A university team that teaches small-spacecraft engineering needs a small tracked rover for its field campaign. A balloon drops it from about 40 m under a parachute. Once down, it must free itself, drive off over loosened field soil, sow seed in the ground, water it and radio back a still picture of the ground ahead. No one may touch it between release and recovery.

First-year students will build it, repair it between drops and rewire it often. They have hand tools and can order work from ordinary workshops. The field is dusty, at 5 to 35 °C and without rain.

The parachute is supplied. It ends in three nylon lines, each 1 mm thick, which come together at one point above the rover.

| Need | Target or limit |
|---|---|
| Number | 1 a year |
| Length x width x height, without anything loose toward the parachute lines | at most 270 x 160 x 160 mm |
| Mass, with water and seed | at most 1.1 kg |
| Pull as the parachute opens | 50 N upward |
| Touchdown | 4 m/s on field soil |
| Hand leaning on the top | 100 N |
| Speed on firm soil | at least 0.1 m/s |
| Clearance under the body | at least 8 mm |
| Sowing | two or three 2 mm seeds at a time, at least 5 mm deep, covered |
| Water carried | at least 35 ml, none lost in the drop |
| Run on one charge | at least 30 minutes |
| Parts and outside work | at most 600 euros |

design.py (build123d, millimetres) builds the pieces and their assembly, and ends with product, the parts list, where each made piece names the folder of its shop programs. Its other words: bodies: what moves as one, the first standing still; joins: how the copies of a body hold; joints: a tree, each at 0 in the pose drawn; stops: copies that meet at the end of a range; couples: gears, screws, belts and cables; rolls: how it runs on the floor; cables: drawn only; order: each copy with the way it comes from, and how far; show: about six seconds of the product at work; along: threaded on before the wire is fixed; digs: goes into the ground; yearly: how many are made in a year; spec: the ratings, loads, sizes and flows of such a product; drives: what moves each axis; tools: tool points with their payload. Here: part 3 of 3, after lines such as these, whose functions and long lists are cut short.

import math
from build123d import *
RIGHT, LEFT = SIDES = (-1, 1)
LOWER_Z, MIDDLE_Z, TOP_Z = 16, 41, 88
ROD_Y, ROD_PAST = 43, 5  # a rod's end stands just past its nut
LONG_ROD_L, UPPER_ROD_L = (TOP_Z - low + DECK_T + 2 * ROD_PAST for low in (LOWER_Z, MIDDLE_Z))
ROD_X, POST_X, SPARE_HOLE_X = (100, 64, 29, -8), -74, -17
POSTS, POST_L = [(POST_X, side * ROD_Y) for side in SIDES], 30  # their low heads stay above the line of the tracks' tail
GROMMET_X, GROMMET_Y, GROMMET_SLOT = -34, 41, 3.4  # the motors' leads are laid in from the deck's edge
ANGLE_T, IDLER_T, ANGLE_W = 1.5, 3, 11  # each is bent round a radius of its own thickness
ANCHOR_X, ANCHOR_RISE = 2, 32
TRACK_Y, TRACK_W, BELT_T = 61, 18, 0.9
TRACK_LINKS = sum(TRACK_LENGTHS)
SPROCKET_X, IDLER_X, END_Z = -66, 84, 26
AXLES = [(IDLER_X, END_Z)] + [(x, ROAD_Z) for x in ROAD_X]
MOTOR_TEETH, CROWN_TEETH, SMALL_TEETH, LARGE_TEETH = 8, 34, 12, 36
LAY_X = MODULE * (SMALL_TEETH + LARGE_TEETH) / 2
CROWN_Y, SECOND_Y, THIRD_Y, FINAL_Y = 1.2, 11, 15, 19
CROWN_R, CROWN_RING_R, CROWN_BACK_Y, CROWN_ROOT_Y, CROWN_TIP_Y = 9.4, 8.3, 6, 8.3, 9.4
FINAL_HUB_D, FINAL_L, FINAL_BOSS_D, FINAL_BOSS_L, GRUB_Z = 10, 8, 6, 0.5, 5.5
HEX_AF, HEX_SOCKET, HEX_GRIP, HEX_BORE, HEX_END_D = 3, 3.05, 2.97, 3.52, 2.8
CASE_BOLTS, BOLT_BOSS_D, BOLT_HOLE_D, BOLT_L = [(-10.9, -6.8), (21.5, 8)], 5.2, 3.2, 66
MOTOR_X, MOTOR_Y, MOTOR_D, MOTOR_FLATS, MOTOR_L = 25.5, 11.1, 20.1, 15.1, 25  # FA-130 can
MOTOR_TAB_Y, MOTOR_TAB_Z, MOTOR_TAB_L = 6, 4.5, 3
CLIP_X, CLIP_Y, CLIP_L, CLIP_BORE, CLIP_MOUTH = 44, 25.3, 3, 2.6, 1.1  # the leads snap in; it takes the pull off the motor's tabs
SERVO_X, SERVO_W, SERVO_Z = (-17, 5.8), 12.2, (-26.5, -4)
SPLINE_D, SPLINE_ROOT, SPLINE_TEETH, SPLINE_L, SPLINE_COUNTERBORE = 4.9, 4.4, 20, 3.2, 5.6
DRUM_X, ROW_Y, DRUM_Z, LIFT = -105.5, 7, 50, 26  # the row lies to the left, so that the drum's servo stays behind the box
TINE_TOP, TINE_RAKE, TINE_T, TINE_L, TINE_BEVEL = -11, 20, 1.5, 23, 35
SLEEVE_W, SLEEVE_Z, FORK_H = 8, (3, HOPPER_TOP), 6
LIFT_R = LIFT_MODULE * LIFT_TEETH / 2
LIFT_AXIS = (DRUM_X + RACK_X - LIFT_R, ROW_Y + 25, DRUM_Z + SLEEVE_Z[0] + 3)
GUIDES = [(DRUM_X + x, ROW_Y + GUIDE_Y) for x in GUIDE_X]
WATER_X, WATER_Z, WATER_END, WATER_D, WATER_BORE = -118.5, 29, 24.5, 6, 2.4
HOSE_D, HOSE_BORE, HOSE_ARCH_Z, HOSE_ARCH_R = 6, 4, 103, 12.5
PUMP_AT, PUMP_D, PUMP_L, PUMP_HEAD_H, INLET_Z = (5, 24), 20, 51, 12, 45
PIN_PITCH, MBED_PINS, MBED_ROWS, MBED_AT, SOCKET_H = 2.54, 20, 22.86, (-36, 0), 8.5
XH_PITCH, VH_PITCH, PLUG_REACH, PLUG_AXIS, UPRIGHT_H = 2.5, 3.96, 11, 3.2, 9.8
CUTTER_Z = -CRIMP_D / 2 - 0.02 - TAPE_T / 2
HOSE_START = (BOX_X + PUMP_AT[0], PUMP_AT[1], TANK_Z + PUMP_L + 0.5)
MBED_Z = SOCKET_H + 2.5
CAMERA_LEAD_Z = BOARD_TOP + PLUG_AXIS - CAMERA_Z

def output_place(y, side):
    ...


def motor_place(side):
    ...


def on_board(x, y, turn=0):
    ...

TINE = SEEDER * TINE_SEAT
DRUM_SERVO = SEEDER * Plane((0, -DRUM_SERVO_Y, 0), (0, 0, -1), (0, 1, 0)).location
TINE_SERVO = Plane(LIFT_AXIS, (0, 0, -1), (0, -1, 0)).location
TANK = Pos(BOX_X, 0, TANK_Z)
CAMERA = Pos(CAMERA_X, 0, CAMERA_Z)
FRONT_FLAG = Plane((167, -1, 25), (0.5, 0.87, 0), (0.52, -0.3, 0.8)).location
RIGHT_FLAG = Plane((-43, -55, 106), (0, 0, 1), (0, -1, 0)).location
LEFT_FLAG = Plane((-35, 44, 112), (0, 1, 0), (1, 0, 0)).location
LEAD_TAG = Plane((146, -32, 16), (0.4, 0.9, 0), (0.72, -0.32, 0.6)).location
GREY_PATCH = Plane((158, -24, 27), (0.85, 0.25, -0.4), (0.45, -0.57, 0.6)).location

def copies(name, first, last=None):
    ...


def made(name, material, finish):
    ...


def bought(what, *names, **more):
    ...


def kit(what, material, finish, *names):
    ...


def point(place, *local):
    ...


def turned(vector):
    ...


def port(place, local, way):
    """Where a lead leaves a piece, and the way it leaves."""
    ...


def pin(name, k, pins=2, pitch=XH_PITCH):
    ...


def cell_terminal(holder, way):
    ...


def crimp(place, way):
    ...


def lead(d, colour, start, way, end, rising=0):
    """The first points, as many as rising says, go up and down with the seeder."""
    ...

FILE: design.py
def motor_leads(side, name):
    """Through the clip on the case and a grommet, then round the board's edge."""
    starts = ([(-8.6, 18.3, 30.8), (-7.4, 21.5, 31.1)], [(-8, 6.5, 30.3), (-5.5, 12, 30), (-5.3, 20, 29.9)])
    ways = [[*start, *[(along, CLIP_Y, END_Z + MOTOR_TAB_Z + up) for along in (-11, -18, -24)], (-30.5 + up, 28.5, 31 + up), (-33.5 + 2 * up, 36, 31.5),
             *[(GROMMET_X + up, GROMMET_Y, z) for z in (MIDDLE_Z - 4.5, MIDDLE_Z + 2.5)], (-31 + up, 42, 50), (-25 - up, 44 + 2 * up, 57), (-17 - 2 * up, 45.5, 67), (-16 - 2 * up, 44.3, 73.3)]
            for start, up in zip(starts, (0.62, -0.62))]
    return [lead(1.2, "red", port(motor_place(side), (-side * out * MOTOR_TAB_Y, MOTOR_TAB_Z, -MOTOR_L - MOTOR_TAB_L), (0, 0, -1)),
                 [(x, side * y, z) for x, y, z in way], pin(name, 1 + (out * side > 0))) for out, way in zip((1, -1), ways)]


def servo_leads(place, name, colours, way, rising=0):
    return [lead(1.1, colour, port(place, (SERVO_X[1], 1.2 * (2 - k), SERVO_Z[0] + 2), (1, 0, 0)),
                 [Vector(p) + Vector(0.9, 0, 0.9) * (k - 2) for p in way], pin(name, k, 3), rising) for k, colour in enumerate(colours, 1)]


def put(names, way=None, travel=30):
    return {"put": names, **({"from": turned(way), "travel": travel} if way else {})}


def laid_on(names, how="wound"):
    return {"put": names, "in_place": how}


def hinge(name, x, z, axis=(0, 1, 0), y=0, **more):
    return {"name": name, "type": "hinge", "on": "frame", "moves": name, "at": turned((x, y, z)), "axis": turned(axis), **more}


ABOVE, BELOW, AHEAD, BEHIND = (0, 0, 1), (0, 0, -1), (1, 0, 0), (-1, 0, 0)
FROM_RIGHT, FROM_LEFT = (0, -1, 0), (0, 1, 0)
STAGE, STALL = LARGE_TEETH / SMALL_TEETH, 0.26
bodies, joints, couples, gear_steps = {"frame": []}, [], [], []
for k, side, word in ((1, RIGHT, "right"), (2, LEFT, "left")):
    out, road_wheels = (0, side, 0), copies("Road wheel", 3 * k - 2, 3 * k)
    second, third = ([f"Gear wheel-{n}"] for n in (k, k + 2))
    train = [("track", SPROCKET_X, [f"Final gear-{k}", f"Sprocket-{k}", f"Output shaft-{k}", f"Grub screw-{k}"]),
             ("third gear", SPROCKET_X + LAY_X, third), ("second gear", SPROCKET_X, second), ("crown gear", SPROCKET_X + LAY_X, [f"Crown gear-{k}"])]
    for (name, x, parts), y in zip(train, (FINAL_Y, THIRD_Y, SECOND_Y, CROWN_BACK_Y)):
        bodies[f"{word} {name}"] = parts
        joints.append(hinge(f"{word} {name}", x, END_Z, y=side * y))
    for (slow, _, wheel), (fast, _, pinion) in zip(train, train[1:]):
        couples.append({"follows": f"{word} {fast}", "drive": f"{word} {slow}", "ratio": -STAGE, "between": [pinion[0], wheel[0]]})
    bodies[f"{word} rotor"] = [f"Motor rotor-{k}", f"Motor pinion-{k}"]
    joints.append(hinge(f"{word} rotor", SPROCKET_X + MOTOR_X, END_Z, AHEAD, side * MOTOR_Y))
    couples.append({"follows": f"{word} rotor", "drive": f"{word} crown gear", "ratio": side * CROWN_TEETH / MOTOR_TEETH, "between": [f"Motor pinion-{k}", f"Crown gear-{k}"]})
    for name, wheel, (x, z) in zip(("idler", "front road wheel", "middle road wheel", "rear road wheel"), [f"Idler-{k}", *road_wheels], AXLES):
        bodies[f"{word} {name}"] = [wheel]
        joints.append(hinge(f"{word} {name}", x, z, y=side * TRACK_Y))
        couples.append({"follows": f"{word} {name}", "drive": f"{word} track", "between": [wheel, f"Sprocket-{k}"], "belt": f"Track-{k}"})
    gear_steps += [
        put([f"Crown gear-{k}"], out),
        {"group": f"{word} motor", "steps": [put([f"Motor-{k}", f"Motor rotor-{k}"]), put([f"Motor pinion-{k}"], BEHIND, 10)]},
        put([f"@{word} motor"], out), put([f"Output shaft-{k}"], out, 20),
        put(second, out, 60), put(third, out, 20), put([f"Final gear-{k}"], out, 55),
        put([f"Grub screw-{k}"], port(output_place(0, side), (0, 0, 0), (0, -1, 0))[1], 12),
        {"group": f"{word} case", "steps": [put([f"{word.title()} case-1"]), put([f"Eyelet-{k}"], (0, -side, 0))]},
        put([f"@{word} case"], out, 70)]
bodies["lift"] = ["Lift pinion-1", "Servo output-1", "Pinion screw-1"]
bodies["tine"] = ["Seeder-1", "Tine-1", *copies("Tine screw", 2), "Wiper-1", "Hopper lid-1", "Lid screw-1", "Servo-2", *copies("Servo screw", 3, 4)]
bodies["seed drum"] = ["Servo output-2", "Seed drum-1", "Spline screw-1"]
LIFT_TURN = math.degrees(LIFT / LIFT_R)
joints += [hinge("lift", LIFT_AXIS[0], LIFT_AXIS[2], y=LIFT_AXIS[1], range=[0, LIFT_TURN]),
           {"name": "tine", "type": "slide", "on": "frame", "moves": "tine", "at": turned((*GUIDES[0], DRUM_Z + sum(SLEEVE_Z) / 2)), "axis": BELOW, "range": [0, LIFT]},
           hinge("seed drum", DRUM_X, DRUM_Z, y=ROW_Y, on="tine", range=[0, 180])]
couples.append({"follows": "tine", "drive": "lift", "ratio": LIFT / LIFT_TURN, "between": ["Seeder-1", "Lift pinion-1"]})

ON_BOARD = [*copies("Controller socket", 2), "Radio-1", *copies("Two-way plug", 6), *copies("Upright two-way plug", 2), "Upright three-way plug-1",
            "Three-way plug-1", "Four-way plug-1", "Power plug-1", *copies("Slide switch", 3)]
TAPED = {"Nut tape-1": "Top deck-1", "Deck tape-1": "Top deck-1", "Label tape-1": "Top deck-1", "Nose tape-1": "Top deck-1",
         "Board tape-1": "Carrier board-1", "Rod tape-1": "Long rod-1", "Camera tape-1": "Camera board-1", "Side tape-1": "Box-1",
         "Lower box tape-1": "Box-1", "Upper box tape-1": "Box-1", "Front box tape-1": "Box-1", "Corner tape-1": "Box-1", "Corner tape-2": "Box-1",
         "Rim tape-1": "Box-1", "Cell strap-1": "Cell holder-1",
         "Front flag-1": "Line cutter-1", "Right flag-1": "Line cutter-2", "Left flag-1": "Line cutter-3"}
GREEN_TAPES = {name[:-2] for name in TAPED} - {"Cell strap"} | {"Lead tag"}
YELLOW, BLUE = "#e2c21c plastic", "#2450c8 plastic"
LAMINATE, ORANGE, GREY, BLACK, WHITE = "#93a6a2 plastic", "#ff6a14 plastic", "#6e6e68 plastic", "black plastic", "#ecebe4 plastic"
MOTOR = "FA-130 brushed motor 3 V, 12300 rpm, 3.5 mN m and 2.1 A at stall"
SERVO = "MG90S micro servo 4.8 V 0.7 A 0.18 N m"
GEAR_KIT, WHEEL_SET = "Tamiya 70168 double gearbox kit, 114.7 to 1:", "Tamiya track and wheel set:"
CUTTER = "nichrome coil 4.7 ohm 4.8 V in a ceramic bead, with crimp sleeves"
TINE_POINT, TINE_FACE = port(TINE, (TINE_L, 0, TINE_T), ABOVE)
HOLDER = "battery holder 2 x AA with rivet terminals"
CONTROLLER = "mbed LPC1768 controller module 4.5 to 9 V 0.7 W"
CAMERA_UNIT = "serial JPEG camera module 0.3 megapixel 60 degree 3.3 V 0.25 W"

product = {
    "name": "Tracked seed-sowing CanSat rover",
    "yearly": 1,
    "pieces": {
        **made("Top deck", "phenolic laminate", LAMINATE), **made("Middle deck", "phenolic laminate", LAMINATE), **made("Lower deck", "phenolic laminate", LAMINATE),
        **made("Front anchor", "stainless steel 304", "stainless steel"), **made("Rear anchor", "stainless steel 304", "stainless steel"),
        **made("Idler bracket", "stainless steel 304", "stainless steel"), **made("Tine", "stainless steel 304", "stainless steel"),
        **made("Axle rail", "aluminium 6061-T6", "aluminium"), **made("Axle", "stainless steel 420", "stainless steel"),
        **made("Guide rod", "stainless steel 303", "stainless steel"), **made("Output shaft", "stainless steel 420", "stainless steel"),
        **made("Spacer", "acetal (POM)", "#8c8f92 plastic"),
        **made("Tail frame", "PA12", WHITE), **made("Guide cap", "PA12", WHITE), **made("Tank holder", "PA12", WHITE),
        **made("Seeder", "PA12", GREY), **made("Hopper lid", "PA12", GREY), **made("Seed drum", "resin", WHITE), **made("Lift pinion", "resin", WHITE),
        **made("Wiper", "rubber NBR", "black rubber"),
        **made("Camera mount", "PA12", BLACK), **made("Box", "card", "#b8935f card"), **made("Carrier board", "FR4", "#1f5a35 plastic"),
        # Running gear and gearbox are hobby kits; the gears are greased with the kit's grease
        **bought(f"{WHEEL_SET} rubber track {TRACK_W} wide, {TRACK_LINKS} links in lengths of 10 and 8", "Track", material="rubber", finish="#262628 rubber"),
        **kit(WHEEL_SET, "ABS", ORANGE, "Sprocket", "Idler", "Road wheel", "Axle cap"),
        **kit(GEAR_KIT, "ABS", GREY, "Centre plate", "Right case", "Left case"), **kit(GEAR_KIT, "brass C360", "brass", "Centre bush", "Eyelet"),
        **kit(GEAR_KIT, "acetal (POM)", YELLOW, "Crown gear"), **kit(GEAR_KIT, "acetal (POM)", BLUE, "Gear wheel"),
        **kit(GEAR_KIT, "acetal (POM)", "#7a3fa0 plastic", "Motor pinion"), **kit(GEAR_KIT, "steel C45", "zinc steel", "Lay shaft"),
        **bought(f"{GEAR_KIT} final gear on its brass hub", "Final gear", material="brass C360", finish=YELLOW, grams=4,
                 threads=[{"male": False, "d": 3, "pitch": 0.5, "from": [0, -FINAL_HUB_D / 2, GRUB_Z], "to": [0, -HEX_SOCKET / 2, GRUB_Z]}]),
        **bought(MOTOR, "Motor", finish="zinc steel", grams=12), **bought(MOTOR, "Motor rotor", finish="steel", grams=6),
        **bought(SERVO, "Servo", finish=BLACK, grams=12),
        **bought(SERVO, "Servo output", finish="brass", grams=1, threads=[{"male": False, "d": 2.5, "pitch": 0.45, "from": [0, 0, SPLINE_L], "to": [0, 0, SPLINE_L - 6]}]),
        **bought("micro peristaltic pump 3 to 6 V 0.2 A, 15 ml/min, barbs for 4 mm hose", "Pump", finish=WHITE, grams=20),
        **bought("spouted pouch 40 ml, screw cap with a barb for 4 mm hose", "Water pouch", material="LDPE", finish="clear", flexible=True),
        **bought("silicone hose 4 x 6", "Hose", material="silicone", finish="clear", tube=HOSE_D),
        **bought("short silicone hose 4 x 6", "Suction hose", material="silicone", finish="clear", tube=HOSE_D),
        **bought("polyethylene film bag", "Liner", material="LDPE", finish="clear", flexible=True),
        **bought("CELL AA", "Cell", finish="#e6e6ea plastic", grams=27),
        **bought(HOLDER, "Cell holder", material="ABS", finish=BLACK),
        **bought(HOLDER, "Plus terminal", "Minus terminal", "Holder bridge", finish="nickel", grams=0.3),
        **bought(CONTROLLER, "Controller", finish="#24385c plastic", grams=11), **bought(CONTROLLER, "Controller pins", finish="nickel", grams=0.2),
        **bought("socket strip 1 x 20, 2.54 pitch", "Controller socket", finish=BLACK, grams=1.5),
        **bought("XBee radio module 2.4 GHz 3.3 V 0.15 W on sockets", "Radio", finish="#2050a0 plastic", grams=5),
        **bought(CAMERA_UNIT, "Camera board", finish="#2c5c44 plastic", grams=3), **bought(CAMERA_UNIT, "Camera lens", finish=BLACK, grams=2),
        **bought("JST XH socket and plug, 2 ways, side entry, 3 A", "Two-way plug", finish=WHITE, grams=0.6),
        **bought("JST XH socket and plug, 3 ways, side entry, 3 A", "Three-way plug", finish=WHITE, grams=0.8),

        **bought("JST XH socket and plug, 4 ways, side entry, 3 A", "Four-way plug", finish=WHITE, grams=1),
        **bought("JST XH socket and plug, 2 ways, top entry, 3 A", "Upright two-way plug", finish=WHITE, grams=0.5),
        **bought("JST XH socket and plug, 3 ways, top entry, 3 A", "Upright three-way plug", finish=WHITE, grams=0.7),
        **bought("JST VH socket and plug, 2 ways, side entry, 10 A", "Power plug", finish=WHITE, grams=1.5),
        **bought("slide switch, side action, 6 A 30 V", "Slide switch", finish=BLACK, grams=1.5),
        **bought(CUTTER, "Line cutter", finish="nickel", grams=0.4), **bought(CUTTER, "Cutter shield", material="ceramic", finish="white", grams=0.35),
        **bought("green cloth adhesive tape", *sorted(GREEN_TAPES), material="fabric", finish="#4dbb6c plastic"),
        **bought("grey cloth adhesive tape", "Cell strap", "Grey patch", material="fabric", finish="#a9a9b4 plastic"),
        **bought(f"ROD M5x{LONG_ROD_L}", "Long rod"), **bought(f"ROD M5x{UPPER_ROD_L}", "Upper rod"),
        **bought(f"ultra-low head socket screw M5 x {POST_L}", "Post screw", finish="zinc steel", grams=4.5,
                 threads=[{"male": True, "d": 5, "pitch": 0.8, "from": [0, 0, 0], "to": [0, 0, -POST_L]}]),
        **bought("split spring washer for M3", "Spring washer", material="spring steel", finish="zinc steel"),
        **bought("split rubber grommet, 3 bore, for a 5 hole in a 2 panel", "Grommet", material="rubber", finish="black rubber"),
        **bought("ISO4032 M5", "Rod nut", "Post nut"), **bought("ISO4035 M5", "Thin nut"),
        **bought("ISO4032 M3", "Anchor nut", "Rail nut", "Bracket nut", "Case nut", "Lug nut", "Board nut", "Mount nut"),
        **bought("ISO7045 M3x8", "Bracket screw", "Lug screw", "Mount screw"), **bought("ISO7045 M3x12", "Anchor screw"),
        **bought("ISO10642 M3x25", "Long rail screw"), **bought("ISO10642 M3x12", "Short rail screw"),
        **bought("ISO7045 M3x25", "Board screw"), **bought(f"ROD M3x{BOLT_L}", "Case stud"), **bought("ISO7089 M3", "Board washer"),
        **bought("ISO7045 M2.5x12", "Spline screw"), **bought("ISO7045 M2.5x6", "Pinion screw"), **bought("ISO4026 M3x3", "Grub screw"),
        **bought("TAPPING 2.2x6.5", "Lid screw", "Tine screw", "Camera screw"), **bought("TAPPING 2.2x9.5", "Servo screw"), **bought("TAPPING 2.9x13", "Cap screw", "Tank screw"),
    },
    "bodies": bodies,
    # Nuts and the screws in metal threads are set with thread locker
    "joins": [
        ["Centre bush-1", "Centre plate-1", "press"], ["Eyelet-1", "Right case-1", "press"], ["Eyelet-2", "Left case-1", "press"],
        *[[f"Motor pinion-{k}", f"Motor rotor-{k}", "press"] for k in (1, 2)],
        *[[f"Sprocket-{k}", f"Output shaft-{k}", "press"] for k in (1, 2)],
        *[[cap, axle, "press"] for cap, axle in zip(copies("Axle cap", 8), 2 * copies("Axle", 4))],
        ["Wiper-1", "Seeder-1", "glue"],
        # The hoses are stretched over barbs; the controller's pins are plugged into their sockets
        ["Hose-1", "Pump-1", "press"], ["Hose-1", "Tail frame-1", "press"], ["Suction hose-1", "Pump-1", "press"], ["Suction hose-1", "Water pouch-1", "press"],
        *[[name, "Middle deck-1", "glue"] for name in ("Box-1", *copies("Cell holder", 4))],
        *[[cell, holder, "snap"] for cell, holder in zip(copies("Cell", 8), 2 * copies("Cell holder", 4))],
        *[[name, "Carrier board-1", "solder"] for name in ON_BOARD],
        *[["Controller-1", name, "press"] for name in copies("Controller socket", 2)],
        *[[tape, on, "glue"] for tape, on in TAPED.items()],
    ],
    "joints": joints,
    "couples": couples,
    "stops": [{"joint": "tine", "at": 0, "between": ["Seeder-1", "Guide cap-1"]}, {"joint": "tine", "at": LIFT, "between": ["Seeder-1", "Tail frame-1"]}],
    # At the sprocket: the motor's 3.5 mN m stall and 0.9 mN m running torque x 114.75 x 0.65 efficiency; 107 rpm unloaded
    "drives": [
        *[{"joint": f"{word} track", "by": [f"Motor-{k}", f"Motor rotor-{k}"], "rated": 0.067, "peak": STALL, "speed": 640} for k, word in ((1, "right"), (2, "left"))],
        *[{"joint": name, "by": [f"Servo-{k}", f"Servo output-{k}"], "rated": 0.06, "peak": 0.18, "speed": 600} for k, name in ((1, "lift"), (2, "seed drum"))],
    ],
    # The payload is the seed, the soil that clings, and the pull that draws the tine out; the soil's drag is among the loads in "spec"
    "tools": [{"on": "Tine-1", "at": turned(TINE_POINT), "payload_kg": 0.15}],
    "rolls": {"along": turned(AHEAD), "wheels": [[j["name"], *bodies[j["name"]]] for j in joints if "road wheel" in j["name"]],
              "driven_by": "right middle road wheel"},
    "digs": ["Tine-1", "Seeder-1"],
    # Control rail: front four cells, 4.8 V, 0.4 A, through a 0.75 A fuse and a switch to 1000 uF. A step-up gives the controller 6 V,
    # and a low-dropout regulator gives 3.3 V to radio, camera and inertial sensor, down to 1 V a cell.
    # Motor rail: rear four cells, 4.8 V, through a 6 A resettable fuse and the stop switch: 2 A at work, 5.8 A with tracks and servos all stalled.
    # Both rails share their ground, and the controller reads both. The packs unplug from the board and are charged in place through their plugs.
    # Track motors: a DRV8213 each at 20 kHz, which holds the current to 2.1 A and reports it, so that the controller stops a stalled track;
    # a 0.75 A resettable fuse in each motor's lead does so if the controller doesn't; plugs "right motor" and "left motor".
    # Servos, 0.7 A each: motor rail and a timer pin each, apart from the tracks' PWM; plugs "tine servo" and "drum servo".
    # Pump, 0.2 A, and three line cutters, 1 A each: a BUK9832 each, held off by 4.7k; plugs "pump" and "... cutter".
    # The cutters have an arming switch, burn one at a time with the tracks stopped, and a one-shot ends each burn after 5.6 s.
    # Sensors: the servos' potentiometers, and an MPU-6050 on the board for landing, tilt and heading.
    # Camera: serial port on plug "camera". Radio: serial port on the board, and the yellow reset jumper.
    "cables": [
        *motor_leads(RIGHT, "right motor"), *motor_leads(LEFT, "left motor"),
        *servo_leads(TINE_SERVO, "tine servo", ("orange", "red", "brown"),
                     [(-107, 56, 44), (-99, 52, 44), (-88, 46, 48), (-74, 42, 49), (-56, 41, 48), (-44, 36, 46), (-26, 35.5, 44.5), (-8, 35, 44), (40, 35, 44), (70, 36, 47),
                      (81, 42, 55), (88, 47, 65), (84, 49, 73), (75, 47, 74.8)]),
        *servo_leads(DRUM_SERVO, "drum servo", ("red", "red", "red"),
                     [(-103.5, -26, 40), (-97, -28, 39), (-92, -28, 24), (-89, -41, 27), (-87, -42.5, 40), (-80, -43, 50), (-63, -43, 66), (-50, -43, 83), (-37, -41, 93), (-31.5, -35, 90)], 3),
        lead(1.8, "#e0304c", cell_terminal(0, -1), [(100, -23, 48), (105, -17, 43), (111, -5, 43), (112.5, 6, 55), (112, 2, 69), (111, -10, 81), (110.5, -26, 87), (108, -35, 84), (101, -37.2, 79), (95, -31, 75.5)], pin("control pack", 1)),
        lead(1.4, "black", cell_terminal(1, 1), [(101, 21.5, 49), (110, 15, 50), (115, 11, 58), (113, 6, 69), (109, -1, 79), (104, -9.5, 82), (99, -15, 80), (94, -22, 76)], pin("control pack", 2)),
        lead(1.4, "black", cell_terminal(1, -1), [(102, 10, 47.5), (111, 7, 42.5), (114, -3, 43), (111, -18, 53), (107, -28, 64), (102, -31, 67), (98, -27, 63), (100, -19, 55), (99, -11, 50)], cell_terminal(0, 1)),
        lead(1.6, "red", cell_terminal(2, -1), [(34.3, -25, 54), (35, -31, 61), (41, -41, 65), (48, -47, 69), (50.7, -45.5, 74)], pin("motor pack", 1, pitch=VH_PITCH)),
        lead(1.6, "black", cell_terminal(3, 1), [(34.3, 22, 53.5), (35, 12, 60), (38, -12, 63), (45, -36, 63.5), (53, -46.5, 68), (55, -45.5, 74)], pin("motor pack", 2, pitch=VH_PITCH)),
        lead(1.6, "black", cell_terminal(2, 1), [(34.3, -4, 49.4), (34.3, 4, 49.4)], cell_terminal(3, -1)),
        lead(1.3, "black", pin("front cutter", 1), [(94, -18.5, 70.5), (95.5, -20, 60), (99, -22, 53), (106, -25, 47), (109, -33, 40), (110, -45, 33), (114, -48, 28), (124, -44, 29), (137, -36, 33),
                                                    *[point(GREY_PATCH, x, 0, CUTTER_Z) for x in (-5, -2, 1.5, 5, 7)], point(FRONT_FLAG, -15, -0.5, -2)], crimp(FRONT_FLAG, -1)),
        lead(1.3, "black", pin("front cutter", 2), [(94, -15.5, 70.5), (95.5, -16, 60), (100, -19, 52), (107, -24, 44), (109, -31, 34), (108, -41, 23), (112, -47, 15), (128, -50, 13),
                                                    *[point(LEAD_TAG, x, 0, CUTTER_Z) for x in (-10, -6, 0, 6, 9)],
                                                    *[point(FRONT_FLAG, *p) for p in ((-11, -5, -7), (6, -1, -10.5), (13, 0, -6))]], crimp(FRONT_FLAG, 1)),
        lead(1.3, "red", crimp(RIGHT_FLAG, -1), [(-41, -53, 91), (-34, -51, 80), (-20, -50, 73), (0, -50, 72), (12, -47.5, 74)], pin("right cutter", 1)),
        lead(1.3, "black", crimp(RIGHT_FLAG, 1), [(-42, -51, 117), (-41, -47, 112), (-39, -41, 106), (-35, -31, 102), (-27, -29, 95), (-23, -38, 85), (-19, -51, 76.5), (0, -52, 75), (14, -48.5, 75)], pin("right cutter", 2)),
        lead(1.3, "red", pin("left cutter", 1), [(-44, -28, 92), (-41, -17, 103), (-38, -3, 113), (-37, 15, 115.5), (-36.5, 29, 112.7)], crimp(LEFT_FLAG, -1)),
        lead(1.3, "black", crimp(LEFT_FLAG, 1), [(-37, 58.5, 107), (-36, 62, 92), (-29, 53, 83), (-20.5, 36, 81), (-20, 5, 81), (-20.5, -20, 82), (-26, -27, 90), (-36, -29.5, 94), (-42, -32.5, 88)], pin("left cutter", 2)),
        *[lead(1.2, colour, port(TANK * Pos(*PUMP_AT), (-7, -5.7, 6 + y), (-0.8, -0.6, 0)),
               [(-85.5 + y, 15.5, 58), (-86.5 + y, 17, 80), (-86.5 + y, 17, 96), (-83 + y, 24, 108), (-80 + y, 34, 113.5), (-79 + y, 45, 113), (-76, 54 + y, 104), (-62, 53 + y, 96), (-47 - y / 2, 41, 92 + y), (-43 - y, 34, 88)], pin("pump", k))
          for k, colour, y in ((1, "red", 0), (2, "black", 2))],
        lead(1.3, "yellow", port(on_board(*MBED_AT), (MBED_ROWS / 2, -PIN_PITCH / 2, MBED_Z + 2.6), ABOVE),
             [(-21, -2, 93), (-8, -16, 95), (5, -34, 96.5), (17, -49, 94), (22, -53, 87), (30, -53, 82), (38, -47.5, 76)], pin("radio reset", 1)),
        *[lead(1, colour, pin("camera", k, 4), [], port(CAMERA, (-4, 2 * k - 5, CAMERA_LEAD_Z), BEHIND)) for k, colour in enumerate(("red", "black", "yellow", "white"), 1)],
    ],
    "order": [
        {"group": "gearbox", "steps": [
            put(["Centre plate-1"]), put(["Centre bush-1"], FROM_RIGHT, 20), put(["Lay shaft-1"], FROM_LEFT, 40), *gear_steps,
            put(copies("Case stud", 2), FROM_RIGHT, 70), put(copies("Case nut", 2), FROM_RIGHT, 10), put(copies("Case nut", 3, 4), FROM_LEFT, 10)]},
        {"group": "meter", "steps": [put(["Servo-2", "Servo output-2"]), put(["Seed drum-1"], FROM_LEFT), put(["Spline screw-1"], FROM_LEFT)]},
        {"group": "sower", "steps": [
            put(["Seeder-1"]), put(["@meter"], FROM_RIGHT), put(copies("Servo screw", 3, 4), FROM_RIGHT), put(["Wiper-1"], ABOVE, 35),
            put(["Tine-1"], TINE_FACE), put(copies("Tine screw", 2), TINE_FACE), put(["Hopper lid-1"], ABOVE), put(["Lid screw-1"], ABOVE)]},
        {"group": "tail", "steps": [
            put(["Tail frame-1"]), put(["Servo-1", "Servo output-1"], FROM_LEFT), put(copies("Servo screw", 2), FROM_LEFT),
            put(["Lift pinion-1"], FROM_RIGHT), put(["Pinion screw-1"], FROM_RIGHT),
            {"put": ["@sower"], "path": [turned((0, -10, 0)), (0, 0, 70)]}, put(copies("Guide rod", 2), ABOVE, 70), put(["Guide cap-1"], ABOVE), put(copies("Cap screw", 2), ABOVE)]},
        {"group": "water", "steps": [put(["Water pouch-1"]), put(["Suction hose-1"], FROM_LEFT), put(["Pump-1"], FROM_LEFT)]},
        {"group": "electronics", "steps": [
            put(["Carrier board-1"]), put(ON_BOARD, ABOVE), put(["Controller-1", *copies("Controller pins", 2)], ABOVE), put(["Camera mount-1"], AHEAD),
            put(copies("Mount screw", 2), BELOW), put(copies("Mount nut", 2), ABOVE), put(["Camera board-1", "Camera lens-1"], AHEAD), put(copies("Camera screw", 2), AHEAD)]},
        {"group": "roof", "steps": [
            put(["Top deck-1"]), put(["Front anchor-1"], ABOVE), put(["Rear anchor-1"], ABOVE), put(copies("Anchor screw", 3), BELOW), put(copies("Anchor nut", 3), ABOVE),
            put(copies("Board washer", 4), ABOVE), put(copies("Spring washer", 4), ABOVE), put(copies("Board screw", 4), ABOVE), put(copies("Board nut", 4), BELOW), put(copies("Board nut", 5, 8), BELOW),
            put(["@electronics"], BELOW), put(copies("Board nut", 9, 12), BELOW)]},
        {"group": "floor", "steps": [
            put(["Middle deck-1"]), put(copies("Grommet", 2), ABOVE, 10), put(copies("Upper rod", 4), ABOVE),
            put(copies("Rod nut", 9, 12), BELOW), put(copies("Rod nut", 13, 16), ABOVE, 55)]},
        put(["Lower deck-1"]), put(copies("Axle rail", 2), BELOW), put(copies("Long rail screw", 6) + copies("Short rail screw", 6), BELOW), put(copies("Rail nut", 12), ABOVE),
        put(copies("Idler bracket", 2), ABOVE), put(copies("Bracket screw", 4), BELOW), put(copies("Bracket nut", 4), ABOVE),
        put(["@gearbox"], ABOVE), put(copies("Lug screw", 2), BELOW), put(copies("Lug nut", 2), ABOVE),
        put(copies("Axle", 4), FROM_LEFT, 140),
        *[step for k, out in ((1, FROM_RIGHT), (2, FROM_LEFT)) for step in (
            put(copies("Spacer", 4 * k - 3, 4 * k), out, 35), put([f"Sprocket-{k}", f"Idler-{k}", *copies("Road wheel", 3 * k - 2, 3 * k)], out), put(copies("Axle cap", 4 * k - 3, 4 * k), out))],
        put(["@tail"], ABOVE), put(copies("Post screw", 2), BELOW, 35), put(copies("Post nut", 2), ABOVE),
        put(copies("Long rod", 2), ABOVE), put(copies("Rod nut", 2), BELOW), put(copies("Rod nut", 3, 4), ABOVE, 80),
        put(copies("Rod nut", 5, 6), ABOVE, 65), put(["@floor"], ABOVE, 60), put(copies("Rod nut", 7, 8), ABOVE, 55), put(copies("Thin nut", 2), ABOVE),
        *[put([f"{name}-{k}" for name in ("Cell holder", "Plus terminal", "Minus terminal", "Holder bridge")], ABOVE) for k in range(1, 5)],
        put(copies("Cell", 8), ABOVE), put(["Cell strap-1"], ABOVE), put(["Box-1"], ABOVE),
        *[laid_on([name]) for name in ("Lower box tape-1", "Upper box tape-1", "Front box tape-1", "Corner tape-1", "Corner tape-2", "Side tape-1")],
        put(["Liner-1"], ABOVE, 70), put(["@water"], ABOVE, 80), put(["Tank holder-1"], ABOVE, 80), put(copies("Tank screw", 2), ABOVE, 80), put(["Rim tape-1"], AHEAD, 10),
        put(copies("Rod nut", 17, 22), ABOVE), put(["@roof"], ABOVE, 50), put(copies("Rod nut", 23, 28), ABOVE),
        laid_on(["Hose-1"], "threaded"), laid_on(copies("Track", 2)),
        *[laid_on([name]) for name in ("Nut tape-1", "Deck tape-1", "Label tape-1", "Nose tape-1", "Board tape-1", "Rod tape-1", "Camera tape-1")],
        *[put([f"Line cutter-{k}", f"Cutter shield-{k}"], ABOVE) for k in (1, 2, 3)], laid_on(["Front flag-1", "Right flag-1", "Left flag-1", "Lead tag-1", "Grey patch-1"]),
    ],
    "show": [
        {"move": {"lift": LIFT_TURN, "right track": 120, "left track": 120}, "seconds": 1, "steady": True},
        {"move": {"right track": 400, "left track": 400}, "seconds": 1.2, "steady": True},
        {"move": {"seed drum": 180}, "seconds": 0.7},
        {"move": {"seed drum": 0, "right track": 600, "left track": 600}, "seconds": 1, "steady": True},
        {"move": {"lift": 0}, "seconds": 0.8},
        {"move": {"right track": 900, "left track": 900}, "seconds": 1.3, "steady": True},
    ],
    "spec": {
        "size": [140, None, None], "grams": 976, "volts": 4.8,
        # The parachute opens with five times the rover's weight; a hand leans on the roof; a stone stalls a track;
        # another stops the tine, against tracks that slip at 7 N
        "loads": [{"on": "Front anchor-1", "newtons": 50, "way": ABOVE, "at": turned((ANCHOR_X + ANGLE_T / 2, 0, TOP_Z + ANCHOR_RISE - 2))},
                  {"on": "Top deck-1", "newtons": 100, "way": BELOW, "at": turned((ROD_X[2], -ROD_Y / 2, TOP_Z))},
                  {"joint": "right track", "newton_metres": STALL},
                  {"on": "Tine-1", "newtons": 10, "way": turned(BEHIND), "at": turned(TINE_POINT)}],
        # Pressed down with more than 3.5 N, the tine lifts the rover's tail, so hard ground can't stall the lift
        "work": [{"drive": "lift", "by": "motor", "out": "tine", "travel": LIFT, "newtons": 3.5, "rated": 60}],
        "flows": [{"of": "water", "bar": 0.05, "bore": 2, "in": turned(HOSE_START), "out": turned((WATER_X, ROW_Y, WATER_END + 1))}],
    },
}
